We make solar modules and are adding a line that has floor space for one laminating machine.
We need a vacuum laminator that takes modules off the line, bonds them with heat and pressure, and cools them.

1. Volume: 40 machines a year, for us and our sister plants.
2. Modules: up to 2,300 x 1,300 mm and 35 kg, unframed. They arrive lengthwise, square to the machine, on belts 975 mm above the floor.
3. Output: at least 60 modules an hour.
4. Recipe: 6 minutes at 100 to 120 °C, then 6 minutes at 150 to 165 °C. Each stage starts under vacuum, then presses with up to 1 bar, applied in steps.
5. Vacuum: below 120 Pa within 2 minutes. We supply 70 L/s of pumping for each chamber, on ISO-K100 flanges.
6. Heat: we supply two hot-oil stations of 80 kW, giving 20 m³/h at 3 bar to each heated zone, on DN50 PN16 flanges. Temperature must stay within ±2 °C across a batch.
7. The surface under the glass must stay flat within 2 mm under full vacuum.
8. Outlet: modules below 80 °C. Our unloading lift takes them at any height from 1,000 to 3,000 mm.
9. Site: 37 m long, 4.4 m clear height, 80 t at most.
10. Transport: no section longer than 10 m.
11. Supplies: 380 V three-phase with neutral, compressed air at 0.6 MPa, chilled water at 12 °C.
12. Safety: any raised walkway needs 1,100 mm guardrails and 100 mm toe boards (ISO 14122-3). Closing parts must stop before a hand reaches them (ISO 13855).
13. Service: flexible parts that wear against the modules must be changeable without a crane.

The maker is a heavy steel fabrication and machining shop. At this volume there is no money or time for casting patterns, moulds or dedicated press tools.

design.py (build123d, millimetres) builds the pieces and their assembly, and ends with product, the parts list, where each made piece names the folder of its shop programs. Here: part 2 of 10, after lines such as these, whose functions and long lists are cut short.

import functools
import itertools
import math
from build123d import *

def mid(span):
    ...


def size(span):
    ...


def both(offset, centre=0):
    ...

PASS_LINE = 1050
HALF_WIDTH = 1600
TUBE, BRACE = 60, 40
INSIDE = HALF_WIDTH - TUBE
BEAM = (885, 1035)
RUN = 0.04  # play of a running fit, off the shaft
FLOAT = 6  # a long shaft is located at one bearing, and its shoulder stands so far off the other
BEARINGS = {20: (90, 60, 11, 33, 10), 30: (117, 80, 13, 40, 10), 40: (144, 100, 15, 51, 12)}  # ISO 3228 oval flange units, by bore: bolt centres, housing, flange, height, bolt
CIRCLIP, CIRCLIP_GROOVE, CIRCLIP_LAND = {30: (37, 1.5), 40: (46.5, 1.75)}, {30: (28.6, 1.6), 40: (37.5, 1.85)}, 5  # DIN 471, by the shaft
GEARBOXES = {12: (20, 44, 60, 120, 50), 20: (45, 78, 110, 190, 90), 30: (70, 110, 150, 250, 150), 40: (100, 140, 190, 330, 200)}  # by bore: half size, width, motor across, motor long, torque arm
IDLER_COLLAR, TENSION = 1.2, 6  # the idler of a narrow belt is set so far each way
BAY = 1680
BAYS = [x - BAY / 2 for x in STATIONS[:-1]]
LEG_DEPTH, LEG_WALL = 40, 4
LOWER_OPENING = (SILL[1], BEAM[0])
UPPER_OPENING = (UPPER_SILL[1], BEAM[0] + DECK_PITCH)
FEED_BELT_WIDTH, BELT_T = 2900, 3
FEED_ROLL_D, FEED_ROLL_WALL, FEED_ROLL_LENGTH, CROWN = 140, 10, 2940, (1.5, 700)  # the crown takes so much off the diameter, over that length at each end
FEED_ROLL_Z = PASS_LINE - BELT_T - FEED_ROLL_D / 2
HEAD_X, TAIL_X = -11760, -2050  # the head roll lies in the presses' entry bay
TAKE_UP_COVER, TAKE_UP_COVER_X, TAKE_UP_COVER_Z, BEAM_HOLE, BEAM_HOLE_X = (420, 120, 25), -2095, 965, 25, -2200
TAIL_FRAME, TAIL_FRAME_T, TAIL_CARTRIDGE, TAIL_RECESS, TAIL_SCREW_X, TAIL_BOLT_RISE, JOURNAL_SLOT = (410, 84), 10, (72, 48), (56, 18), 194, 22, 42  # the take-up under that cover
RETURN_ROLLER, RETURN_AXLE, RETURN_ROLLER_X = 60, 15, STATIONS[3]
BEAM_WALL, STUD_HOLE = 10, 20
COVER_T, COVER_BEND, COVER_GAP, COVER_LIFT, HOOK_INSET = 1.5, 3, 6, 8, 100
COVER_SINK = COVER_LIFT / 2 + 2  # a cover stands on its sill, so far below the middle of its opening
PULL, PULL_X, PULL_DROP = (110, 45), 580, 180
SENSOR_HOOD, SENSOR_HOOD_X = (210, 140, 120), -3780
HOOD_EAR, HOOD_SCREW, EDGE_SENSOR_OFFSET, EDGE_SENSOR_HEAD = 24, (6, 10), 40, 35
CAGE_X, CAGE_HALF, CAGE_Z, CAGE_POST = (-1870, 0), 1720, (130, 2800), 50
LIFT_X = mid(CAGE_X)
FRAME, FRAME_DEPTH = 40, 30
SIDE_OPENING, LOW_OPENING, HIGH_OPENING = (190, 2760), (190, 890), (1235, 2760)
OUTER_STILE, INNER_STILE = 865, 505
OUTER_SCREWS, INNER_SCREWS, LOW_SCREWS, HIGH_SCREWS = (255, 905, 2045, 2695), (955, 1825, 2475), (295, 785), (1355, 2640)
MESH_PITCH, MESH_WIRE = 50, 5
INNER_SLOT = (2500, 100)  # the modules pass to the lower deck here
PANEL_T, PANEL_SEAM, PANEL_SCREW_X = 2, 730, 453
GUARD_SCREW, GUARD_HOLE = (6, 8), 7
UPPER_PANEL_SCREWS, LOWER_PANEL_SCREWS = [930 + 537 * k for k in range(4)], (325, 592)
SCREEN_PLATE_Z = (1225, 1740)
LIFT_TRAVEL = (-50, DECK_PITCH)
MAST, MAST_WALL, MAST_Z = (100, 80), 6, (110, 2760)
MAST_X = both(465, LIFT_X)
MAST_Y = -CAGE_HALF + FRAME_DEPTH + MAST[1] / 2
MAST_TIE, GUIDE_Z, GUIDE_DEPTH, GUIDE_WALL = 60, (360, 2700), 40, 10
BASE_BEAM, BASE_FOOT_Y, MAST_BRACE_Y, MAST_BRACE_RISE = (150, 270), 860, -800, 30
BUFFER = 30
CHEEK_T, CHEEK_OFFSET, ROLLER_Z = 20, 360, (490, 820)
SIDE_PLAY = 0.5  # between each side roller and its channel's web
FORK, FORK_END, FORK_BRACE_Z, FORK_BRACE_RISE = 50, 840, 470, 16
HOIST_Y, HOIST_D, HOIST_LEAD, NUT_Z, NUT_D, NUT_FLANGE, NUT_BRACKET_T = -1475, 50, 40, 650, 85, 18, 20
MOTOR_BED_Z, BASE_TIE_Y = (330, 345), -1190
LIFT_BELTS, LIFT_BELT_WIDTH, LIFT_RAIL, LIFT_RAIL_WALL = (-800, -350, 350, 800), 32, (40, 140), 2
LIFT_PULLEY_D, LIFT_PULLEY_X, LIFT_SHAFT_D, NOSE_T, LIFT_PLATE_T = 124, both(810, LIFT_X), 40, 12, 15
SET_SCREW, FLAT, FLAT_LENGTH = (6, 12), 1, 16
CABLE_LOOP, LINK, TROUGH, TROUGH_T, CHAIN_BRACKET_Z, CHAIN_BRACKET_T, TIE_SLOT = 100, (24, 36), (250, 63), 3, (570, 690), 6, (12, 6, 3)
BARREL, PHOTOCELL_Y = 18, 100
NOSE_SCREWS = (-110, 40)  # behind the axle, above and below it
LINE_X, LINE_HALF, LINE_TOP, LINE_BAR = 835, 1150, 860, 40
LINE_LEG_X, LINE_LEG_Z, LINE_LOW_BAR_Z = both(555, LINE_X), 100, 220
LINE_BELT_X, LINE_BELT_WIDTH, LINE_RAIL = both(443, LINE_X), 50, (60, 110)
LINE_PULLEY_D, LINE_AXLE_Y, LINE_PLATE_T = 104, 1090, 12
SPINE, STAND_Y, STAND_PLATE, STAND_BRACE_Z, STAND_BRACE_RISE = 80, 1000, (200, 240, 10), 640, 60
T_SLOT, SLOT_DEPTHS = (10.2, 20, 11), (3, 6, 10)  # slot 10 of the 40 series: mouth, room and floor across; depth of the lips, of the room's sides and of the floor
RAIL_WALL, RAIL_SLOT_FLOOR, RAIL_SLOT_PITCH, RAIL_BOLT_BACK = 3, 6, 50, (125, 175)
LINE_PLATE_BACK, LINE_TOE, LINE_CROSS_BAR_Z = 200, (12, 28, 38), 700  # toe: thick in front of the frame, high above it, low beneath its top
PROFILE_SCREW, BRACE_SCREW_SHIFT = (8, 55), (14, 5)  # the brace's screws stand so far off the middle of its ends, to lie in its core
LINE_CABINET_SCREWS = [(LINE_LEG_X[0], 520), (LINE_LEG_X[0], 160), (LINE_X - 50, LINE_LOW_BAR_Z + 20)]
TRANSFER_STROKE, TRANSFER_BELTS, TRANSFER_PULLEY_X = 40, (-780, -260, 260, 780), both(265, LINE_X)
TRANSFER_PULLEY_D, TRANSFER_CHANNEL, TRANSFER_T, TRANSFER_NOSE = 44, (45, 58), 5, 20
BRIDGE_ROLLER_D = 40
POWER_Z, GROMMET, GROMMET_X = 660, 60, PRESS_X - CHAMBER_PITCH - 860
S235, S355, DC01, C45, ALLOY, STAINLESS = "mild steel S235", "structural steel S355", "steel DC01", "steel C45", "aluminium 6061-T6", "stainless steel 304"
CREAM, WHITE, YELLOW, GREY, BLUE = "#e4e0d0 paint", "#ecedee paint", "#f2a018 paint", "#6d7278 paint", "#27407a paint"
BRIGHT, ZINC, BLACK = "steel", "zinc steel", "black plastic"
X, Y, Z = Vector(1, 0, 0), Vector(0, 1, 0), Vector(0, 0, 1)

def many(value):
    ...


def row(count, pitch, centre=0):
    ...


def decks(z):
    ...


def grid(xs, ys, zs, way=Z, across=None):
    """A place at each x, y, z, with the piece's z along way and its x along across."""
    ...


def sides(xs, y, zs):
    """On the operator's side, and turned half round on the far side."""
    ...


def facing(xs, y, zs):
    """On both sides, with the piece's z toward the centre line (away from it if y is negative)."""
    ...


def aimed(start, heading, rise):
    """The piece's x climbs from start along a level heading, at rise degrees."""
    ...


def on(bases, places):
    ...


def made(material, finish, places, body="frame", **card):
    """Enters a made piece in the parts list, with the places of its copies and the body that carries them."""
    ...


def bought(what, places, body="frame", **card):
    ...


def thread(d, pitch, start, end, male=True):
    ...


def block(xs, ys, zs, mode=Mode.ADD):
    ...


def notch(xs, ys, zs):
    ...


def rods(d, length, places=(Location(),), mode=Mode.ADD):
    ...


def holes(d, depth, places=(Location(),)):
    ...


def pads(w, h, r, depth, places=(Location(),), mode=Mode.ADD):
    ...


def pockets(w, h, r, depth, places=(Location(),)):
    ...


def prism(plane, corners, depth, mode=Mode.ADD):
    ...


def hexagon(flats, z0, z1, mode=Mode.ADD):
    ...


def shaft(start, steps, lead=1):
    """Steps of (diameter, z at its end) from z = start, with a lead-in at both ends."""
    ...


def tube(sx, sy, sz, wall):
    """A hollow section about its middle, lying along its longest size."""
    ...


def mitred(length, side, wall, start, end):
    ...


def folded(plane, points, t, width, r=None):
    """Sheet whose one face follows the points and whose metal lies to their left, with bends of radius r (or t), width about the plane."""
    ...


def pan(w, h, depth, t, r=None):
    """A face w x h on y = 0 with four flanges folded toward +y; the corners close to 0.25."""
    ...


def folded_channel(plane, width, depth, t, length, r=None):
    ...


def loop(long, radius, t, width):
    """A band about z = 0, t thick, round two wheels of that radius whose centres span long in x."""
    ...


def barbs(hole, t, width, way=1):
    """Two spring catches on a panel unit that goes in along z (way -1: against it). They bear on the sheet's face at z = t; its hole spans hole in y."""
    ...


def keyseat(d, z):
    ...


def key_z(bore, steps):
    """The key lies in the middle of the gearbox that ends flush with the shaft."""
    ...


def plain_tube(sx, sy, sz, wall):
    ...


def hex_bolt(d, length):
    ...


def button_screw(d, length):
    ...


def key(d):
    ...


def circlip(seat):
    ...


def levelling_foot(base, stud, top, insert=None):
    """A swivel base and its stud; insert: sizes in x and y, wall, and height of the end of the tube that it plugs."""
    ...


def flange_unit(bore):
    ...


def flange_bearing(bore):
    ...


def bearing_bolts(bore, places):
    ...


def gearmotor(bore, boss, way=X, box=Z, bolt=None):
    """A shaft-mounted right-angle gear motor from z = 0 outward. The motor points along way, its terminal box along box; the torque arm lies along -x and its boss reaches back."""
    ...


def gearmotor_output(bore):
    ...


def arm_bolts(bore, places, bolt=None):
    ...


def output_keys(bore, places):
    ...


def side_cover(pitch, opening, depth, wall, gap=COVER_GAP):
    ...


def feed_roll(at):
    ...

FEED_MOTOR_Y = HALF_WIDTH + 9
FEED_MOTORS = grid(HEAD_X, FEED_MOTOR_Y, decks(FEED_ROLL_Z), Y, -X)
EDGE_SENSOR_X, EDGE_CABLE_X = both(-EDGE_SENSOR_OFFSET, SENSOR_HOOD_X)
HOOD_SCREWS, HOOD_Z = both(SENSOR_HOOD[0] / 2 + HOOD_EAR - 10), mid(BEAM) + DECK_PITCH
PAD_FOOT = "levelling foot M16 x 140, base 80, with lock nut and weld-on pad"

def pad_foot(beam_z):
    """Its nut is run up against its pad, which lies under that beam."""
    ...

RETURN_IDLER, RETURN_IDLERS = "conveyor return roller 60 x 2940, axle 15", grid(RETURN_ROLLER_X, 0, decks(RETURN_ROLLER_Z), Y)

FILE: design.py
@bought(RETURN_IDLER, RETURN_IDLERS, finish=ZINC, grams=4400)
def make_return_roller_axle():
    return roller_axle(RETURN_AXLE, FEED_ROLL_LENGTH, 2 * INSIDE, 2 * INSIDE + 24)


@bought("rubber conveyor belt 2900 x 3, spliced in place", grid(mid((HEAD_X, TAIL_X)), 0, decks(FEED_ROLL_Z), Y), material="rubber", finish="#26272a rubber", grams=199000)
def make_feed_belt():
    with BuildPart() as part:
        loop(TAIL_X - HEAD_X, FEED_ROLL_D / 2, BELT_T, FEED_BELT_WIDTH)
    return part.part


FEED_MOTOR = "worm gear motor 380 V 0.75 kW, 50:1, hollow shaft 30"


@bought(FEED_MOTOR, FEED_MOTORS, finish=BLUE, grams=19000)
def make_feed_motor():
    return gearmotor(30, FEED_MOTOR_Y - INSIDE, -Y)


@bought(FEED_MOTOR, FEED_MOTORS, feed_roll, finish=BRIGHT, grams=900)
def make_feed_motor_output():
    return gearmotor_output(30)


@bought("parallel key DIN 6885 A 8x7x50", output_keys(30, FEED_MOTORS), feed_roll, finish=BRIGHT, grams=21)
def make_feed_key():
    return key(30)


@made(DC01, CREAM, sides(BAYS, HALF_WIDTH, mid(LOWER_OPENING) - COVER_SINK))
def make_lower_cover():
    return side_cover(BAY, LOWER_OPENING, TUBE - LEG_DEPTH, LEG_WALL)


@made(DC01, CREAM, sides(BAYS, HALF_WIDTH, mid(UPPER_OPENING) - COVER_SINK))
def make_upper_cover():
    return side_cover(BAY, UPPER_OPENING, TUBE - LEG_DEPTH, LEG_WALL)


# The covers of the far side and of the presses are lifted by their bare hand holes
@bought("recessed snap-in pull 110 x 45", grid([x for bay in BAYS for x in both(PULL_X, bay)], -HALF_WIDTH, decks(BEAM[0] - PULL_DROP), Y), material="ABS", finish="#f4f2ea plastic", grams=20)
def make_cover_pull():
    w, h = PULL
    with BuildPart() as part:
        pads(w, h, 6, 2, grid(0, 0, -2))
        pads(w - 10.2, h - 10.2, 5, 16)
        barbs(h - 10, COVER_T, 30)
        pockets(w - 14, h - 14, 4, 16, grid(0, 0, -2))
    return part.part


EDGE_PROBE = HALF_WIDTH - FEED_BELT_WIDTH / 2 + 25


@bought(f"optical belt edge sensor with side-looking probe M18 x {EDGE_PROBE:g}, 24 V 0.7 W", grid(EDGE_SENSOR_X, -HALF_WIDTH, HOOD_Z, -Y), finish="chrome", grams=260,
        threads=[thread(BARREL, 1, (0, 0, 0), (0, 0, -2 * BEAM_WALL))])
def make_edge_sensor():
    """The upper belt can't be watched from the floor. The probe lies between its runs, looks up at its edge, and stops it if it wanders by 15"""
    with BuildPart() as part:
        shaft(-EDGE_PROBE, [(BARREL - 2, -2 * BEAM_WALL), (BARREL, 0), (34, EDGE_SENSOR_HEAD - 10), (15, EDGE_SENSOR_HEAD)])
        hexagon(36, 0, 8)
        notch(both(BARREL), (BARREL / 2 - 3, BARREL), both(18, FEED_BELT_WIDTH / 2 - HALF_WIDTH))
    return part.part


@made(DC01, CREAM, grid(SENSOR_HOOD_X, -HALF_WIDTH - SENSOR_HOOD[2], HOOD_Z))
def make_sensor_hood():
    """Keeps knocks from the ladder off the sensor's head and plug; it is screwed on by two ears."""
    (w, h, depth), t = SENSOR_HOOD, COVER_T
    half = [(w / 2, 0), (w / 2, depth - t), (w / 2 + HOOD_EAR, depth - t)]
    with BuildPart() as part:
        folded(Plane.XY, [(-x, y) for x, y in half[::-1]] + half, t, h - 4 * t)
        folded_channel(Plane.ZY, h, depth - 0.5, t, w - 4 * t)
        holes(GUARD_HOLE, t, grid(HOOD_SCREWS, depth - t, 0, Y))
    return part.part


TAKE_UP_COVERS = grid(TAKE_UP_COVER_X, -HALF_WIDTH - TAKE_UP_COVER[2], decks(TAKE_UP_COVER_Z))


@made(DC01, CREAM, TAKE_UP_COVERS)
def make_take_up_cover():
    """It is screwed to the take-up's posts; its rim stays 1 off the beam."""
    w, h, depth = TAKE_UP_COVER
    with BuildPart() as part:
        pan(w, h, depth - 1, COVER_T)
        holes(GUARD_HOLE, COVER_T, grid(both(TAIL_SCREW_X), 0, 0, Y))
    return part.part


@bought("ISO7380 M6x10", on(TAKE_UP_COVERS, grid(both(TAIL_SCREW_X), 0, 0, -Y)) + grid([SENSOR_HOOD_X + x for x in HOOD_SCREWS], -HALF_WIDTH - COVER_T, HOOD_Z, -Y))
def make_hood_screw():
    return button_screw(*HOOD_SCREW)


# ---------------------------------------------------------------- lift cage
POST_X, POST_Y = both((size(CAGE_X) - CAGE_POST) / 2, LIFT_X), CAGE_HALF - CAGE_POST / 2
GUARD_Y = CAGE_HALF - FRAME_DEPTH / 2
GUARD_BACK = CAGE_HALF - FRAME_DEPTH
END_STILE_Y = CAGE_HALF - CAGE_POST - FRAME / 2
END_MESH = (FRAME, END_STILE_Y - FRAME / 2)
NARROW_MESH = (INNER_STILE + FRAME / 2, OUTER_STILE - FRAME / 2)
CLEAT_T, STILE_WALL = 6, 2


def rail_heights(*openings):
    return [z for opening in openings for z in both((size(opening) + FRAME) / 2, mid(opening))]


def stile(opening, screws=(), width=FRAME):
    with BuildPart() as part:
        tube(width, FRAME_DEPTH, size(opening), STILE_WALL)
        if screws:  # their heads pass the outer wall and bear on the inner one
            spots = grid(0, -FRAME_DEPTH / 2, [z - mid(opening) for z in screws], Y)
            holes(GUARD_HOLE, FRAME_DEPTH, spots)
            holes(16, FRAME_DEPTH / 2, spots)
    return part.part


def cleat(screws):
    with BuildPart() as part:
        Box(FRAME, CLEAT_T, size(SIDE_OPENING))
        holes(GUARD_SCREW[0], CLEAT_T, grid(0, -CLEAT_T / 2, [z - mid(SIDE_OPENING) for z in screws], Y))
    return part.part


def mesh(w, h, slot=(0, 0, 0)):
    """Welded mesh with its wires square and in one plane. slot: width, height and z of an opening that is cut out along the wires"""
    nx, nz = round(w / MESH_PITCH), round(h / MESH_PITCH)
    px, pz = (w - MESH_WIRE) / nx, (h - MESH_WIRE) / nz
    xs, zs = [x for x in row(nx, px) if abs(x) < slot[0] / 2], [z for z in row(nz, pz) if abs(z - slot[2]) < slot[1] / 2]
    cell = Wire.make_rect(px - MESH_WIRE, pz - MESH_WIRE, Plane.XZ)
    cells = [cell.moved(Pos(x, 0, z)) for x in row(nx, px) for z in row(nz, pz) if not (x in xs and z in zs)]
    if zs:
        cells.append(Wire.make_rect(len(xs) * px - MESH_WIRE, len(zs) * pz - MESH_WIRE, Plane.XZ).moved(Pos(Z=sum(zs) / len(zs))))
    with BuildPart() as part:
        extrude(Face(Wire.make_rect(w, h, Plane.XZ), cells), MESH_WIRE, dir=Y)
    return part.part


def bought_mesh(w, h, places):
    return bought(f"welded steel mesh {MESH_PITCH} x {MESH_PITCH} x {MESH_WIRE}, cut to {w:g} x {h:g}", places, material=S235, finish=WHITE, grams=round(w * h * 0.0062))


@made(S235, WHITE, grid(POST_X, both(POST_Y), mid(CAGE_Z)))
def make_cage_post():
    return plain_tube(CAGE_POST, CAGE_POST, size(CAGE_Z), 3)


@bought("levelling foot M16, base 100, with insert for tube 50 x 50 x 3", grid(POST_X, both(POST_Y), 0), finish="chrome", grams=900)
def make_cage_foot():
    return levelling_foot(100, 16, CAGE_Z[0], (CAGE_POST, CAGE_POST, 3, CAGE_Z[0]))


@made(S235, WHITE, grid(both(OUTER_STILE, LIFT_X), CLEAT_T / 2 - GUARD_BACK, mid(SIDE_OPENING)))
def make_side_cleat():
    return cleat(OUTER_SCREWS)


@made(S235, WHITE, grid(-FRAME_DEPTH - CLEAT_T / 2, both(END_STILE_Y), mid(SIDE_OPENING), across=Y))
def make_end_cleat():
    return cleat(LOW_SCREWS + HIGH_SCREWS)


@made(S235, WHITE, grid(LIFT_X, both(GUARD_Y), rail_heights(SIDE_OPENING)))
def make_cage_side_rail():
    return plain_tube(size(CAGE_X) - 2 * CAGE_POST, FRAME_DEPTH, FRAME, 2)


@made(S235, WHITE, grid(-FRAME_DEPTH / 2, 0, rail_heights(LOW_OPENING, HIGH_OPENING)))
def make_cage_end_rail():
    return plain_tube(FRAME_DEPTH, 2 * (CAGE_HALF - CAGE_POST), FRAME, 2)


@made(S235, WHITE, grid(both(OUTER_STILE, LIFT_X), -GUARD_Y, mid(SIDE_OPENING)))
def make_outer_stile():
    return stile(SIDE_OPENING, OUTER_SCREWS)


@made(S235, WHITE, grid(both(INNER_STILE, LIFT_X), -GUARD_Y, mid(SIDE_OPENING)))
def make_inner_stile():
    return stile(SIDE_OPENING, INNER_SCREWS)


@made(S235, WHITE, grid(-FRAME_DEPTH / 2, both(END_STILE_Y), mid(LOW_OPENING), across=Y))
def make_low_stile():
    return stile(LOW_OPENING, LOW_SCREWS)


@made(S235, WHITE, grid(-FRAME_DEPTH / 2, both(END_STILE_Y), mid(HIGH_OPENING), across=Y))
def make_high_stile():
    return stile(HIGH_OPENING, HIGH_SCREWS)


@made(S235, WHITE, grid(-FRAME_DEPTH / 2, 0, mid(LOW_OPENING), across=Y))
def make_low_mullion():
    return stile(LOW_OPENING, width=2 * FRAME)


@made(S235, WHITE, grid(-FRAME_DEPTH / 2, 0, mid(HIGH_OPENING), across=Y))
def make_high_mullion():
    return stile(HIGH_OPENING, width=2 * FRAME)


@bought_mesh(size(NARROW_MESH), size(SIDE_OPENING), grid(both(mid(NARROW_MESH), LIFT_X), 1 - GUARD_Y, mid(SIDE_OPENING)))
def make_front_mesh():
    return mesh(size(NARROW_MESH), size(SIDE_OPENING))


@bought_mesh(size(CAGE_X) - 2 * CAGE_POST, size(SIDE_OPENING), grid(LIFT_X, GUARD_Y, mid(SIDE_OPENING)))
def make_rear_mesh():
    return mesh(size(CAGE_X) - 2 * CAGE_POST, size(SIDE_OPENING))


@bought_mesh(2 * (CAGE_HALF - CAGE_POST), size(SIDE_OPENING), grid(CAGE_X[0] + 2 * MESH_WIRE, 0, mid(SIDE_OPENING), across=Y))
def make_inner_mesh():
    """Closes the shaft toward the feed table"""
    return mesh(2 * (CAGE_HALF - CAGE_POST), size(SIDE_OPENING), (*INNER_SLOT, PASS_LINE - mid(SIDE_OPENING)))


@bought_mesh(size(END_MESH), size(LOW_OPENING), grid(-FRAME_DEPTH / 2, both(mid(END_MESH)), mid(LOW_OPENING), across=Y))
def make_low_mesh():
    return mesh(size(END_MESH), size(LOW_OPENING))


@bought_mesh(size(END_MESH), size(HIGH_OPENING), grid(-FRAME_DEPTH / 2, both(mid(END_MESH)), mid(HIGH_OPENING), across=Y))
def make_high_mesh():
    return mesh(size(END_MESH), size(HIGH_OPENING))


@made(S235, WHITE, grid(LIFT_X - mid(NARROW_MESH), FRAME_DEPTH / 4 - CAGE_HALF, mid(SIDE_OPENING)))
def make_cage_crossbar():
    return plain_tube(size(NARROW_MESH), FRAME_DEPTH / 2, FRAME, 2)


@made(DC01, WHITE, grid(LIFT_X + mid(NARROW_MESH), -CAGE_HALF, mid(SCREEN_PLATE_Z)))
def make_screen_box_plate():
    half, depth = size(NARROW_MESH) / 2, FRAME_DEPTH / 2
    with BuildPart() as part:
        folded(Plane.XY, [(-half, depth), (-half, 0), (half, 0), (half, depth)], PANEL_T, size(SCREEN_PLATE_Z))
    return part.part


def mast_panel(zs, screws):
    block(both(INNER_STILE - FRAME / 2 - 3), (0, PANEL_T), zs)
    holes(GUARD_HOLE, PANEL_T, grid(both(PANEL_SCREW_X), 0, screws, Y))


@made(DC01, WHITE, grid(LIFT_X, -GUARD_BACK - PANEL_T, 0))
def make_upper_mast_panel():
    with BuildPart() as part:
        mast_panel((PANEL_SEAM + 2, SIDE_OPENING[1] - 6), UPPER_PANEL_SCREWS)
    return part.part


@made(DC01, WHITE, grid(LIFT_X, -GUARD_BACK - PANEL_T, 0))
def make_lower_mast_panel():
    with BuildPart() as part:
        mast_panel((SIDE_OPENING[0] + 3, PANEL_SEAM - 2), LOWER_PANEL_SCREWS)
        holes(GROMMET + 12, PANEL_T, grid(BACK_GROMMET_X, 0, BACK_GROMMET_Z, Y))
    return part.part


@bought("ISO7380 M6x8", grid(both(OUTER_STILE, LIFT_X), -GUARD_BACK - STILE_WALL, OUTER_SCREWS, -Y) + grid(both(INNER_STILE, LIFT_X), -GUARD_BACK - STILE_WALL, INNER_SCREWS, -Y)
        + grid(STILE_WALL - FRAME_DEPTH, both(END_STILE_Y), LOW_SCREWS + HIGH_SCREWS, X))
def make_guard_screw():
    return button_screw(*GUARD_SCREW)


@bought("ISO7380 M6x8", grid(both(PANEL_SCREW_X, LIFT_X), -GUARD_BACK - PANEL_T, [*LOWER_PANEL_SCREWS, *UPPER_PANEL_SCREWS], -Y))
def make_panel_screw():
    return button_screw(*GUARD_SCREW)


# ---------------------------------------------------------------- lift mast and hoist
MAST_FACE = MAST_Y + MAST[1] / 2
MAST_GAP = size(MAST_X) - MAST[0]
HOIST_MOTOR_AT = grid(LIFT_X, HOIST_Y, MOTOR_BED_Z[0] - 10, -Z, -Y)
HOIST_BEARINGS = grid(LIFT_X, HOIST_Y, MOTOR_BED_Z[1]) + grid(LIFT_X, HOIST_Y, GUIDE_Z[1] + 10, -Z)
NUT_AT = grid(LIFT_X, HOIST_Y, NUT_Z - NUT_BRACKET_T / 2)


def mast_column(out):
    """out: the way in x that points away from the other column."""
    offset = size(MAST_X) / 2
    with BuildPart() as part:
        tube(*MAST, size(MAST_Z), MAST_WALL)
        for x, zs in ((INNER_STILE, INNER_SCREWS), (PANEL_SCREW_X, [*LOWER_PANEL_SCREWS, *UPPER_PANEL_SCREWS])):
            holes(GUARD_SCREW[0], MAST_WALL, grid(out * (x - offset), -MAST[1] / 2, [z - mid(MAST_Z) for z in zs], Y))
    return part.part


@made(S235, WHITE, grid(MAST_X[0], MAST_Y, mid(MAST_Z)))
def make_left_mast_column():
    return mast_column(-1)


@made(S235, WHITE, grid(MAST_X[1], MAST_Y, mid(MAST_Z)))
def make_right_mast_column():
    return mast_column(1)


@bought("levelling foot M20, base 80, with insert for tube 100 x 80 x 6", grid(MAST_X, MAST_Y, 0), finish=ZINC, grams=1600)
def make_mast_foot():
    return levelling_foot(80, 20, MAST_Z[0], (*MAST, MAST_WALL, MAST_Z[0]))


@bought(PAD_FOOT, grid(MAST_X, BASE_FOOT_Y, 0), material=S235, finish=ZINC, grams=1560)
def make_base_foot():
    return pad_foot(BASE_BEAM[0])


@made(S235, WHITE, grid(LIFT_X, MAST_Y, both((size(GUIDE_Z) + MAST_TIE) / 2, mid(GUIDE_Z))))
def make_mast_tie():
    with BuildPart() as part:
        tube(MAST_GAP, MAST[1], MAST_TIE, 8)
        holes(8, MAST_TIE, grid(both(CHEEK_OFFSET), 0, -MAST_TIE / 2))
    return part.part


@made(S355, BRIGHT, grid(LIFT_X - MAST_GAP / 2, MAST_Y, mid(GUIDE_Z)) + grid(LIFT_X + MAST_GAP / 2, MAST_Y, mid(GUIDE_Z), across=-X))
def make_guide_channel():
    with BuildPart() as part:
        block((0, GUIDE_DEPTH), both(MAST[1] / 2), both(size(GUIDE_Z) / 2))
        notch((GUIDE_WALL, GUIDE_DEPTH), both(MAST[1] / 2 - GUIDE_WALL), both(size(GUIDE_Z) / 2))
    return part.part


@made(S235, WHITE, grid(MAST_X, mid((MAST_FACE, BASE_FOOT_Y + 40)), mid(BASE_BEAM)))
def make_base_beam():
    length = BASE_FOOT_Y + 40 - MAST_FACE
    with BuildPart() as part:
        tube(TUBE, length, size(BASE_BEAM), 4)
        holes(STUD_HOLE, 10, grid(0, length / 2 - 40, -size(BASE_BEAM) / 2))
    return part.part


@made(S235, WHITE, [aimed((x, MAST_BRACE_Y, BASE_BEAM[1]), -Y, MAST_BRACE_RISE) for x in MAST_X])
def make_mast_brace():
    with BuildPart() as part:
        mitred((MAST_BRACE_Y - MAST_FACE) / math.cos(math.radians(MAST_BRACE_RISE)), BRACE, 3, MAST_BRACE_RISE - 90, MAST_BRACE_RISE)
    return part.part


@made(S235, WHITE, grid(LIFT_X, (BASE_TIE_Y, BASE_FOOT_Y), BASE_BEAM[1] + TUBE / 2))
def make_base_tie():
    return plain_tube(size(MAST_X) + TUBE, TUBE, TUBE, 4)


def screw_plate(half, end):
    """Reaches from the mast to y = end, and carries a bearing of the hoist screw."""
    block(both(half), (MAST_FACE - HOIST_Y, end - HOIST_Y), (0, size(MOTOR_BED_Z)))
    holes(54, size(MOTOR_BED_Z))
    holes(12, size(MOTOR_BED_Z), grid(both(BEARINGS[40][0] / 2), 0, 0))


@made(S235, WHITE, grid(LIFT_X, HOIST_Y, MOTOR_BED_Z[0]))
def make_motor_bed():
    with BuildPart() as part:
        screw_plate(120, BASE_TIE_Y + 20)
        holes(12, size(MOTOR_BED_Z), grid(0, GEARBOXES[40][4], 0))
    return part.part


@made(S235, WHITE, grid(LIFT_X, HOIST_Y, GUIDE_Z[1] + 10))
def make_mast_head_plate():
    with BuildPart() as part:
        screw_plate(100, HOIST_Y + 60)
    return part.part


@bought(flange_unit(40), HOIST_BEARINGS, finish=BLUE, grams=1600)
def make_hoist_bearing():
    return flange_bearing(40)


@bought("ISO4017 M12x30", bearing_bolts(40, HOIST_BEARINGS) + arm_bolts(40, HOIST_MOTOR_AT))
def make_hoist_bolt():
    return hex_bolt(12, 30)


BALL_SCREW = f"ball screw {HOIST_D} x {HOIST_LEAD} with flange nut DIN 69051, journals 40"
NUT_BOLTS = list(PolarLocations(103 / 2, 4, 45))


@bought(BALL_SCREW, grid(LIFT_X, HOIST_Y, 0, across=-Y), "hoist", finish=BRIGHT, grams=34000)
def make_hoist_screw():
    low, high = (place.position.Z for place in HOIST_BEARINGS)
    end, height, (groove, width) = HOIST_MOTOR_AT[0].position.Z - GEARBOXES[40][1], BEARINGS[40][3], CIRCLIP_GROOVE[40]
    with BuildPart() as part:
        shaft(end - width - CIRCLIP_LAND, [(40 - RUN, end - width), (groove, end), (40 - RUN, low + height), (HOIST_D, high - height - FLOAT), (40 - RUN, high)])
        keyseat(40, end + GEARBOXES[40][1] / 2)
    return part.part


@bought("circlip DIN 471, 40 x 1.75", on(HOIST_MOTOR_AT, grid(0, 0, GEARBOXES[40][1])), "hoist", material="spring steel", finish="blackened steel", grams=6, flexible=True)
def make_hoist_circlip():
    """The gear motor's hollow shaft stands on it."""
    return circlip(40)


@bought(BALL_SCREW, NUT_AT, "lift", finish=BRIGHT, grams=4200)
def make_hoist_nut():
    with BuildPart() as part:
        shaft(-NUT_FLANGE, [(120, 0), (NUT_D - RUN, 112)])
        Cylinder(HOIST_D / 2 + 0.05, 300, mode=Mode.SUBTRACT)
        holes(11, NUT_FLANGE, on(grid(0, 0, -NUT_FLANGE), NUT_BOLTS))
    return part.part


@bought("ISO4017 M10x35", on(NUT_AT, on(grid(0, 0, -NUT_FLANGE, -Z), NUT_BOLTS)), "lift")
def make_hoist_nut_bolt():
    return hex_bolt(10, 35)


HOIST_MOTOR = "bevel gear motor 380 V 2.2 kW with spring brake and encoder, 2.4:1, hollow shaft 40"


@bought(HOIST_MOTOR, HOIST_MOTOR_AT, finish=BLUE, grams=46000)
def make_hoist_motor():
    return gearmotor(40, 10, Y, -X)


@bought(HOIST_MOTOR, HOIST_MOTOR_AT, "hoist", finish=BRIGHT, grams=1800)
def make_hoist_motor_output():
    return gearmotor_output(40)


@bought("parallel key DIN 6885 A 12x8x50", output_keys(40, HOIST_MOTOR_AT), "hoist", finish=BRIGHT, grams=36)
def make_hoist_key():
    return key(40)


@bought("rubber buffer 40 x 30 with stud M8", grid(both(CHEEK_OFFSET, LIFT_X), MAST_Y, GUIDE_Z[0]) + grid(both(CHEEK_OFFSET, LIFT_X), MAST_Y, GUIDE_Z[1], -Z),
        finish="black rubber", grams=70, threads=[thread(8, 1.25, (0, 0, 0), (0, 0, -20))])
def make_buffer():
    with BuildPart() as part:
        shaft(-20, [(8, 0), (40, BUFFER)])
    return part.part


# ---------------------------------------------------------------- lift carriage and belts
LIFT_RAIL_Z = (PASS_LINE - BELT_T - LIFT_RAIL[1], PASS_LINE - BELT_T)
FORK_Z = LIFT_RAIL_Z[0] - FORK / 2
FORK_START = MAST_FACE + 10
CHEEK_INSIDE = CHEEK_OFFSET - CHEEK_T / 2
LIFT_AXLE_Z = PASS_LINE - BELT_T - LIFT_PULLEY_D / 2
LIFT_PLATE_Y = LIFT_BELTS[-1] + LIFT_RAIL[0] / 2 + LIFT_PLATE_T
LIFT_BEARINGS = facing(LIFT_PULLEY_X[0], -LIFT_PLATE_Y, LIFT_AXLE_Z)
LIFT_MOTOR_BOSS = 39
LIFT_MOTOR_AT = grid(LIFT_PULLEY_X[0], -LIFT_PLATE_Y - LIFT_MOTOR_BOSS, LIFT_AXLE_Z, -Y, -X)
ROLLERS = grid(LIFT_X - CHEEK_OFFSET - CHEEK_T / 2, MAST_Y, ROLLER_Z, -X) + grid(LIFT_X + CHEEK_OFFSET + CHEEK_T / 2, MAST_Y, ROLLER_Z, X)
PHOTOCELL_HOLE = grid(0, PHOTOCELL_Y - mid((FORK_START, FORK_END)), FORK / 2, -Z)
NOSE_FACES = [y - LIFT_RAIL[0] / 2 - NOSE_T for y in LIFT_BELTS]
NOSE_SLOTS = (9 + 2 * TENSION, 9, 4.5, 2 * LIFT_RAIL_WALL, grid(size(LIFT_PULLEY_X) / 2 + NOSE_SCREWS[0], -LIFT_RAIL[0] / 2, both(NOSE_SCREWS[1], LIFT_AXLE_Z - mid(LIFT_RAIL_Z)), Y))


@made(S235, WHITE, grid(both(CHEEK_OFFSET, LIFT_X), MAST_Y, 0), "lift")
def make_carriage_cheek():
    bottom, top = GUIDE_Z[0] + BUFFER - LIFT_TRAVEL[0], GUIDE_Z[1] - BUFFER - LIFT_TRAVEL[1]
    with BuildPart() as part:
        prism(Plane.YZ.offset(-CHEEK_T / 2), [(-32, bottom), (130, bottom), (130, LIFT_RAIL_Z[0]), (46, LIFT_RAIL_Z[0]), (46, top), (-32, top)], CHEEK_T)
    return part.part


@bought("combined track roller 60 with side roller and weld-on stud", ROLLERS, "lift", material=S355, finish=BRIGHT, grams=550)
def make_guide_roller():
    reach = MAST_GAP / 2 - GUIDE_WALL - CHEEK_OFFSET - CHEEK_T / 2 - SIDE_PLAY
    with BuildPart() as part:
        shaft(0, [(36, 11), (MAST[1] - 2 * GUIDE_WALL - 0.2, reach - 2), (24, reach)])
    return part.part


@made(S235, WHITE, grid(both(CHEEK_INSIDE - FORK / 2, LIFT_X), mid((FORK_START, FORK_END)), FORK_Z), "lift")
def make_fork():
    with BuildPart() as part:
        tube(FORK, FORK_END - FORK_START, FORK, 4)
        holes(BARREL, FORK, PHOTOCELL_HOLE)
    return part.part


@made(S235, WHITE, [aimed((x, FORK_START + 10, FORK_BRACE_Z), Y, FORK_BRACE_RISE) for x in both(CHEEK_INSIDE - BRACE / 2, LIFT_X)], "lift")
def make_fork_brace():
    with BuildPart() as part:
        mitred((FORK_Z - FORK / 2 - FORK_BRACE_Z) / math.sin(math.radians(FORK_BRACE_RISE)), BRACE, 3, 0, FORK_BRACE_RISE - 90)
    return part.part


@made(S235, WHITE, grid(LIFT_X, FORK_START + TUBE / 2, (NUT_Z, ROLLER_Z[1] - 10)), "lift")
def make_carriage_tie():
    return plain_tube(2 * CHEEK_INSIDE, TUBE, TUBE, 4)


@made(S235, WHITE, NUT_AT, "lift")
def make_nut_bracket():
    with BuildPart() as part:
        block(both(80), (FORK_START + TUBE - HOIST_Y, 62), (0, NUT_BRACKET_T))
        holes(NUT_D, NUT_BRACKET_T)
        holes(10, NUT_BRACKET_T, NUT_BOLTS)
    return part.part


@made(S235, "#8d928e paint", grid(LIFT_X, LIFT_BELTS, mid(LIFT_RAIL_Z)), "lift")
def make_lift_belt_rail():
    with BuildPart() as part:  # the belt returns inside it
        tube(size(LIFT_PULLEY_X) - LIFT_PULLEY_D - 26, *LIFT_RAIL, LIFT_RAIL_WALL)
        pockets(*NOSE_SLOTS)
    return part.part


def nose(radius, back, t):
    """A plate from z = 0 that is rounded about its axle and reaches back along -x."""
    rods(2 * radius, t)
    block((-back, 0), both(radius), (0, t))


@made(S235, WHITE, grid(LIFT_PULLEY_X[1], NOSE_FACES, LIFT_AXLE_Z, Y), "lift")
def make_nose_plate():
    """Carries a belt's idler, and is drawn out along the rail's slots to stretch the belt."""
    with BuildPart() as part:
        nose(LIFT_PULLEY_D / 2 - 3, 130, NOSE_T)
        holes(12, NOSE_T)
        holes(9, NOSE_T, grid(NOSE_SCREWS[0], both(NOSE_SCREWS[1]), 0))
    return part.part


@made(S235, ZINC, grid(LIFT_PULLEY_X[1] + NOSE_SCREWS[0], [y + NOSE_T + LIFT_RAIL_WALL for y in NOSE_FACES], LIFT_AXLE_Z, Y), "lift")
def make_nose_nut_bar():
    with BuildPart() as part:  # inside the rail
        block(both(15), both(NOSE_SCREWS[1] + 15), (0, NOSE_T))
        holes(8, NOSE_T, grid(0, both(NOSE_SCREWS[1]), 0))
    return part.part


@bought("ISO7380 M8x25", grid(LIFT_PULLEY_X[1] + NOSE_SCREWS[0], NOSE_FACES, both(NOSE_SCREWS[1], LIFT_AXLE_Z), -Y), "lift")
def make_nose_screw():
    return button_screw(8, 25)


def idler_axle(width, seat, stud, length):
    """The fixed part of an idler: a stud toward -z, a collar on each hand of the wheel, and a tail with a key socket."""
    half = width / 2
    with BuildPart() as part:
        shaft(-half - length, [(stud, -half), (seat + 6, IDLER_COLLAR - half), (seat - RUN, half - IDLER_COLLAR), (seat + 6, half - 0.4), (stud, half + 5)], 0.5)
        hexagon(stud / 2, half, half + 5, Mode.SUBTRACT)
    return part.part


def idler_wheel(d, width, seat, stud, length):
    return pulley(d, width - 2 * IDLER_COLLAR - 0.2, seat)


def stud_thread(width, seat, stud, length):
    return [thread(stud, {8: 1.25, 12: 1.75}[stud], (0, 0, -width / 2), (0, 0, -width / 2 - length))]


LIFT_IDLER, LIFT_STUD = "idler pulley 124 x 37 with two ball bearings, on a stud M12 x 12", (LIFT_RAIL[0], 20, 12, NOSE_T)
LIFT_IDLERS = grid(LIFT_PULLEY_X[1], LIFT_BELTS, LIFT_AXLE_Z, Y)


@bought(LIFT_IDLER, LIFT_IDLERS, "lift", finish="blackened steel", grams=110, threads=stud_thread(*LIFT_STUD))
def make_nose_axle():
    return idler_axle(*LIFT_STUD)


def pulley(d, width, bore, locked=False):
    """A timing pulley at the root of its belt's teeth"""
    with BuildPart() as part:
        shaft(-width / 2, [(d, width / 2)])
        holes(bore, width, grid(0, 0, -width / 2))
        if locked:
            holes(SET_SCREW[0], d, grid(0, 0, 0, -Y))
    return part.part


def set_screw_hole(d, bore):
    return [thread(SET_SCREW[0], 1, (0, -bore / 2, 0), (0, -d / 2, 0), male=False)]


def flat_span(zs):
    return min(many(zs)) - FLAT_LENGTH / 2, max(many(zs)) + FLAT_LENGTH / 2


def set_screw_flats(d, rows, way):
    """A flat under each set screw, or row of them, on the side way (1 or -1) in y."""
    for zs in rows:
        notch(both(d), (way * (d / 2 - FLAT), way * d), flat_span(zs))


def set_screw_z(axle_z, d):
    return axle_z + d / 2 - FLAT + SET_SCREW[1]


def set_screw():
    d, length = SET_SCREW
    with BuildPart() as part:
        shaft(-length, [(d, 0)], 0.5)
        hexagon(d / 2, -4, 0, Mode.SUBTRACT)
    return part.part


def narrow_belt(span, d, width):
    with BuildPart() as part:
        loop(span, d / 2, BELT_T, width)
    return part.part


@bought(LIFT_IDLER, LIFT_IDLERS, lambda at: f"lift idler {LIFT_BELTS.index(round(at.Y)) + 1}", finish="aluminium", grams=800)
def make_lift_idler():
    return idler_wheel(LIFT_PULLEY_D, *LIFT_STUD)


@bought("timing pulley T10, 40 teeth, bore 40", grid(LIFT_PULLEY_X[0], LIFT_BELTS, LIFT_AXLE_Z, Y), "lift belts", finish="aluminium", grams=1100, threads=set_screw_hole(LIFT_PULLEY_D, LIFT_SHAFT_D))
def make_lift_pulley():
    return pulley(LIFT_PULLEY_D, LIFT_RAIL[0] - 0.4, LIFT_SHAFT_D, locked=True)


@bought("ISO4026 M6x12", grid(LIFT_PULLEY_X[0], LIFT_BELTS, set_screw_z(LIFT_AXLE_Z, LIFT_SHAFT_D)), "lift belts")
def make_lift_set_screw():
    return set_screw()


@bought("timing belt 32 T10, polyurethane, pin-joined in place", grid(LIFT_X, LIFT_BELTS, LIFT_AXLE_Z, Y), "lift", material="rubber PU", finish="#3d4a44 rubber", grams=560)
def make_lift_belt():
    return narrow_belt(size(LIFT_PULLEY_X), LIFT_PULLEY_D, LIFT_BELT_WIDTH)


@made(S235, WHITE, grid(LIFT_PULLEY_X[0], (-LIFT_PLATE_Y, LIFT_PLATE_Y - LIFT_PLATE_T), LIFT_AXLE_Z, Y, -X), "lift")
def make_lift_bearing_plate():
    with BuildPart() as part:
        nose(LIFT_PULLEY_D / 2 - 2, 160, LIFT_PLATE_T)
        holes(LIFT_SHAFT_D + 4, LIFT_PLATE_T)
        holes(10, LIFT_PLATE_T, grid(both(BEARINGS[20][0] / 2), 0, 0))
        holes(8, LIFT_PLATE_T, grid(-GEARBOXES[20][4], 0, 0))
    return part.part


@bought(flange_unit(20), LIFT_BEARINGS, "lift", finish=BLUE, grams=450)
def make_lift_bearing():
    return flange_bearing(20)


@bought("ISO4017 M10x25", bearing_bolts(20, LIFT_BEARINGS), "lift")
def make_lift_bearing_bolt():
    return hex_bolt(10, 25)

LIFT_SHAFT = (-LIFT_PLATE_Y - LIFT_MOTOR_BOSS, [(20 - RUN, 2 - LIFT_PLATE_Y), (LIFT_SHAFT_D - RUN, LIFT_PLATE_Y - 2), (20 - RUN, LIFT_PLATE_Y + LIFT_MOTOR_BOSS + GEARBOXES[20][1])])


def pulley_shaft(d, steps, pulleys, body=None):
    with BuildPart() as part:
        shaft(*steps)
        keyseat(d, key_z(d, steps))
        set_screw_flats(body or d, pulleys, -1)
    return part.part


@made(C45, BRIGHT, grid(LIFT_PULLEY_X[0], 0, LIFT_AXLE_Z, -Y, -X), "lift belts")
def make_lift_shaft():
    return pulley_shaft(20, LIFT_SHAFT, LIFT_BELTS, LIFT_SHAFT_D)


LIFT_MOTOR = "worm gear motor 380 V 0.2 kW, 40:1, hollow shaft 20"


@bought(LIFT_MOTOR, LIFT_MOTOR_AT, "lift", finish=BLUE, grams=6500)
def make_lift_belt_motor():
    return gearmotor(20, LIFT_MOTOR_BOSS, Y)


@bought(LIFT_MOTOR, LIFT_MOTOR_AT, "lift belts", finish=BRIGHT, grams=250)
def make_lift_belt_motor_output():
    return gearmotor_output(20)


@bought("parallel key DIN 6885 A 6x6x50", output_keys(20, LIFT_MOTOR_AT), "lift belts", finish=BRIGHT, grams=14)
def make_lift_key():
    return key(20)


@bought("ISO4017 M8x55", arm_bolts(20, LIFT_MOTOR_AT), "lift")
def make_lift_arm_bolt():
    return hex_bolt(8, 55)


# The carriage's cables hang in an energy chain, in a trough between the mast ties
TROUGH_X, TROUGH_Y = LIFT_X + CABLE_LOOP + LINK[0] / 2 + TROUGH_T - TROUGH[0] / 2, MAST_Y - MAST[1] / 2 + 2
TROUGH_AT = grid(TROUGH_X, TROUGH_Y, mid(GUIDE_Z))
LOOP_X, LOOP_Y = both(CABLE_LOOP, LIFT_X), MAST_Y
LOOP_Z = (CHAIN_BRACKET_Z[1] - 20, CHAIN_BRACKET_Z[1] - 20 + mid(LIFT_TRAVEL))  # where the cables are tied, at the moving and at the fixed end
LOOP_ENDS, LOOP_BEND = (LOOP_Z[0] - 65, LOOP_Z[1] - 15), LOOP_Z[0] - 105
FEED_TIES, SWITCH_TIES, CHAIN_SCREW_Z = row(3, 510, LOOP_Z[1] - 510), row(3, 700, LOOP_Z[1]), LOOP_ENDS[1] - 15
LIMIT_SPOTS = grid(-TROUGH[0] / 2, 30, [edge + end - side * 10 - mid(GUIDE_Z) for edge, end, side in zip(CHAIN_BRACKET_Z, LIFT_TRAVEL, (-1, 1))], -X)
BARREL_TAIL = 60
CHAIN_SCREW_AT = grid(LOOP_X[1] + LINK[0] / 2 + TROUGH_T, LOOP_Y, CHAIN_SCREW_Z, X)


@made(DC01, WHITE, TROUGH_AT)
def make_chain_trough():
    y, half, own = LOOP_Y - TROUGH_Y, TROUGH[0] / 2, lambda zs: [z - mid(GUIDE_Z) for z in many(zs)]
    with BuildPart() as part:
        folded_channel(Plane.XY, *TROUGH, TROUGH_T, size(GUIDE_Z))
        holes(BARREL, TROUGH_T, on(LIMIT_SPOTS, grid(0, 0, -TROUGH_T)))
        holes(6.6, TROUGH_T, grid(half, y, own(CHAIN_SCREW_Z), -X))
        pockets(*TIE_SLOT, TROUGH_T, grid(half, both(12, y), own(LOOP_Z[1]), -X, Z) + grid(-half, both(12, y), own(SWITCH_TIES), X, Z))
        pockets(*TIE_SLOT, TROUGH_T, grid(both(12, LIFT_X - 20 - TROUGH_X), 0, own(FEED_TIES), Y, Z))
    return part.part


@made(S235, WHITE, grid(LOOP_X[0] - LINK[0] / 2 - 0.5 - CHAIN_BRACKET_T, LOOP_Y, 0), "lift")
def make_chain_bracket():
    """Takes the chain's moving end along, and is the flag of both limit switches."""
    with BuildPart() as part:
        block((0, CHAIN_BRACKET_T), (-25, FORK_START - LOOP_Y), CHAIN_BRACKET_Z)
        pockets(*TIE_SLOT, CHAIN_BRACKET_T, grid(0, both(12), LOOP_Z[0], X, Z))
    return part.part


CHAIN_NUT = grid(LOOP_BEND - CHAIN_SCREW_Z, CABLE_LOOP + LINK[0] / 2, 0, -Y)


@bought("energy chain 18 x 30 inside, bend radius 100, with end links", grid(LIFT_X, LOOP_Y, LOOP_BEND, -Y, -Z), material="PA6", finish=BLACK, grams=520,
        threads=[thread(6, 1, *(place.position for place in on(CHAIN_NUT, grid(0, 0, (0, 5)))), male=False)])
def make_energy_chain():
    (h, w), (moving, fixed) = LINK, (LOOP_BEND - z for z in LOOP_ENDS)
    with BuildPart() as part:
        with BuildLine() as path:
            Line((moving, -CABLE_LOOP), (0, -CABLE_LOOP))
            CenterArc((0, 0), CABLE_LOOP, -90, 180)
            Line((0, CABLE_LOOP), (fixed, CABLE_LOOP))
        with BuildSketch(Plane((moving, -CABLE_LOOP, 0), Y, X)) as section:
            Rectangle(h, w)
            Rectangle(h - 6, w - 6, mode=Mode.SUBTRACT)
        sweep(section.sketch, path.line)
        rods(14, 5, CHAIN_NUT)
        holes(6, 5, CHAIN_NUT)
    return part.part


@bought("ISO7380 M6x8", CHAIN_SCREW_AT)
def make_chain_screw():
    return button_screw(6, 8)


def barrel_sensor(reach):
    """Its lock nut bears on z = 0; the sensing face lies at -reach, the M12 socket at the tail."""
    with BuildPart() as part:
        shaft(-reach, [(BARREL, BARREL_TAIL - 12), (15, BARREL_TAIL)])
        hexagon(24, 0, 4)
    return part.part


@bought("inductive proximity switch M18, 24 V 0.3 W, range 8", on(TROUGH_AT, LIMIT_SPOTS), finish="chrome", grams=60, threads=[thread(BARREL, 1, (0, 0, 0), (0, 0, -13))])
def make_limit_switch():
    return barrel_sensor(13)


PHOTOCELL_AT = grid(LIFT_X - CHEEK_INSIDE + FORK / 2, PHOTOCELL_Y, FORK_Z - FORK / 2, -Z)  # it stops the module on the carriage


@bought("diffuse photoelectric sensor M18, 24 V 0.6 W, range 300", PHOTOCELL_AT, "lift",
        finish="chrome", grams=90, threads=[thread(BARREL, 1, (0, 0, 0), (0, 0, -FORK - 5))])
def make_photocell():
    return barrel_sensor(FORK + 5)


# ---------------------------------------------------------------- line conveyor: T-slot profiles, bolted to a welded steel frame
PROFILE = "aluminium 6063-T6"
LINE_LEG_Y = LINE_HALF - LINE_BAR / 2
LINE_UNDERSIDE = LINE_TOP - LINE_BAR
LINE_BAR_Z = LINE_TOP - LINE_BAR / 2
HALF_BAR = (SPINE / 2 + 2, (size(LINE_LEG_X) + LINE_BAR) / 2)
LINE_AXLE_Z = LINE_TOP + LINE_RAIL[1] - LINE_PULLEY_D / 2
TRANSFER_LEVEL = PASS_LINE + LIFT_TRAVEL[0]
TRANSFER_AXLE_Z = TRANSFER_LEVEL - TRANSFER_STROKE - BELT_T - TRANSFER_PULLEY_D / 2
TRANSFER_FLOOR = TRANSFER_LEVEL - TRANSFER_STROKE - 2 - TRANSFER_CHANNEL[1]
TRANSFER_BEAM = (TRANSFER_FLOOR - 30, TRANSFER_FLOOR)
TRANSFER_X = LINE_X + SPINE / 2 + 39
BRIDGE_Z = TRANSFER_LEVEL - BRIDGE_ROLLER_D / 2
INNER_PLATES = (LINE_BELT_X[0] + LINE_RAIL[0] / 2, LINE_BELT_X[1] - LINE_RAIL[0] / 2 - LINE_PLATE_T)
OUTER_PLATES = (LINE_BELT_X[0] - LINE_RAIL[0] / 2 - LINE_PLATE_T, LINE_BELT_X[1] + LINE_RAIL[0] / 2)
INNER_FACES = [(INNER_PLATES[0] + LINE_PLATE_T, X), (INNER_PLATES[1], -X)]
LINE_BEARINGS = [place for x, way in INNER_FACES for place in grid(x, -LINE_AXLE_Y, LINE_AXLE_Z, way, Y + Z)]
BELT_RAIL_Z = LINE_TOP + LINE_RAIL[1] / 2
RAIL_SLOTS = both(RAIL_SLOT_PITCH / 2, BELT_RAIL_Z)
RAIL_BOLTS = list(zip(RAIL_BOLT_BACK, RAIL_SLOTS))  # behind the axle, and z
TOE_X = [x + LINE_PLATE_T / 2 for x in INNER_PLATES]
SPINE_Y, STAND_Z = (-LINE_HALF, LINE_HALF - LINE_BAR), (STAND_PLATE[2], LINE_UNDERSIDE)
STAND_BRACE_AT = aimed((LINE_X, -STAND_Y - LINE_BAR / 2, STAND_BRACE_Z), -Y, STAND_BRACE_RISE)
STAND_BRACE = (LINE_UNDERSIDE - STAND_BRACE_Z) / math.sin(math.radians(STAND_BRACE_RISE))
BRACE_SCREW_Y, BRACE_SCREW_Z = round((STAND_BRACE_AT * Pos(STAND_BRACE)).position.Y) + BRACE_SCREW_SHIFT[1], STAND_BRACE_Z + BRACE_SCREW_SHIFT[0]
PROFILE_TAP = PROFILE_SCREW[1] - LINE_BAR + 5
LINE_MOTOR_X = OUTER_PLATES[1] + LINE_PLATE_T + 4
LINE_MOTOR_AT = grid(LINE_MOTOR_X, -LINE_AXLE_Y, LINE_AXLE_Z, X, -Y)
TRANSFER_SIDE = TRANSFER_BELTS[-1] + TRANSFER_CHANNEL[0] / 2
TRANSFER_MOTOR_BOSS = 9
TRANSFER_MOTOR_AT = grid(TRANSFER_PULLEY_X[1], TRANSFER_SIDE + TRANSFER_MOTOR_BOSS, TRANSFER_AXLE_Z, Y)


def t_slots(places):
    """Cuts a T-slot at each place on the rim of the open sketch; it goes in along the place's -x."""
    (mouth, room, floor), (lip, side, depth) = T_SLOT, SLOT_DEPTHS
    half = [(1, mouth / 2), (-lip, mouth / 2), (-lip, room / 2), (-side, room / 2), (-depth, floor / 2)]
    with Locations(*places):
        Polygon(*half, *((x, -y) for x, y in half[::-1]), align=None, mode=Mode.SUBTRACT)


def slotted(plane, w, h, length):
    """A T-slot profile of the 40 series about its middle."""
    with BuildSketch(plane.offset(-length / 2)) as section:
        RectangleRounded(w, h, 3)
        t_slots([Rot(Z=turn) * Pos(w / 2) for turn in (0, 180)] + [Rot(Z=turn) * Pos(h / 2, y) for turn in (90, 270) for y in row(round(w / h), h)])
    extrude(section.sketch, length)


@made(S235, WHITE, grid(LINE_LEG_X, both(LINE_LEG_Y), mid((LINE_LEG_Z, LINE_UNDERSIDE))))
def make_line_leg():
    span = (LINE_LEG_Z, LINE_UNDERSIDE)
    with BuildPart() as part:
        tube(LINE_BAR, LINE_BAR, size(span), 4)
        holes(GUARD_SCREW[0], 8, grid(0, -LINE_BAR / 2, [z - mid(span) for _, z in LINE_CABINET_SCREWS[:2]], Y))
    return part.part


@bought("levelling foot M12, base 60, with insert for tube 40 x 40 x 4", grid(LINE_LEG_X, both(LINE_LEG_Y), 0), finish=BLACK, grams=250)
def make_line_foot():
    return levelling_foot(60, 12, LINE_LEG_Z, (LINE_BAR, LINE_BAR, 4, LINE_LEG_Z))


@made(S235, WHITE, grid(LINE_X - mid(HALF_BAR), -LINE_LEG_Y, LINE_BAR_Z) + grid(LINE_X + mid(HALF_BAR), -LINE_LEG_Y, LINE_BAR_Z, -Z, -X))
def make_line_end_bar():
    with BuildPart() as part:
        tube(size(HALF_BAR), LINE_BAR, LINE_BAR, 4)
        holes(6, LINE_BAR / 2, grid(TOE_X[0] - LINE_X + mid(HALF_BAR), 0, 0, -Y))
    return part.part


@made(S235, WHITE, grid(LINE_X, LINE_LEG_Y, LINE_BAR_Z))
def make_line_rear_bar():
    with BuildPart() as part:
        tube(2 * HALF_BAR[1], LINE_BAR, LINE_BAR, 4)
        holes(10, LINE_BAR, grid([x - LINE_X for x in TOE_X], 0, -LINE_BAR / 2) + grid(0, -LINE_BAR / 2, 0, Y))
    return part.part


@made(S235, WHITE, grid(LINE_LEG_X, 0, (LINE_LOW_BAR_Z, LINE_CROSS_BAR_Z)))
def make_line_side_bar():
    return plain_tube(LINE_BAR, 2 * (LINE_HALF - LINE_BAR), LINE_BAR, 4)


@made(S235, WHITE, grid(LINE_X, LINE_BAR - STAND_Y, LINE_CROSS_BAR_Z))
def make_line_cross_bar():
    with BuildPart() as part:
        tube(size(LINE_LEG_X) - LINE_BAR, LINE_BAR, LINE_BAR, 4)
        holes(10, LINE_BAR, grid(0, -LINE_BAR / 2, 0, Y))
    return part.part


@made(S235, WHITE, grid(LINE_X, both(LINE_LEG_Y), LINE_LOW_BAR_Z))
def make_line_low_bar():
    with BuildPart() as part:
        tube(size(LINE_LEG_X) - LINE_BAR, LINE_BAR, 2 * LINE_BAR, 4)
        for x, z in LINE_CABINET_SCREWS[2:]:
            holes(GUARD_SCREW[0], 8, grid(x - LINE_X, -LINE_BAR / 2, z - LINE_LOW_BAR_Z, Y))
    return part.part


@made(PROFILE, "aluminium", grid(LINE_X, 0, LINE_BAR_Z))
def make_line_spine():
    """Carries the cross transfer."""
    with BuildPart() as part:
        slotted(Plane.XZ.offset(-mid(SPINE_Y)), SPINE, LINE_BAR, size(SPINE_Y))
        holes(10, SPINE / 2, grid(SPINE / 2, both(40), 0, -X))
        holes(9, LINE_BAR, grid(0, (-STAND_Y, BRACE_SCREW_Y), -LINE_BAR / 2))
        holes(PROFILE_SCREW[0], PROFILE_TAP, grid(0, SPINE_Y[1], 0, -Y))
    return part.part


@bought("end cap for profile 80 x 40", grid(LINE_X, -LINE_HALF, LINE_BAR_Z, -Y), material="PA6", finish=BLACK, grams=15)
def make_spine_cap():
    with BuildPart() as part:
        pads(SPINE, LINE_BAR, 3, 4)
    return part.part


@made(PROFILE, "aluminium", grid(LINE_X, -STAND_Y, 0))
def make_stand_post():
    with BuildPart() as part:
        slotted(Plane.XY.offset(mid(STAND_Z)), LINE_BAR, LINE_BAR, size(STAND_Z))
        holes(PROFILE_SCREW[0], PROFILE_TAP, grid(0, 0, STAND_Z[0]) + grid(0, 0, STAND_Z[1], -Z))
        holes(PROFILE_SCREW[0], LINE_BAR, grid(0, -LINE_BAR / 2, LINE_CROSS_BAR_Z, Y))
        holes(9, LINE_BAR, grid(0, -LINE_BAR / 2, BRACE_SCREW_Z, Y))
    return part.part


COUNTERSINK, SUNK = 18.4, 0.24  # for ISO 10642 M8, whose head then lies so far in
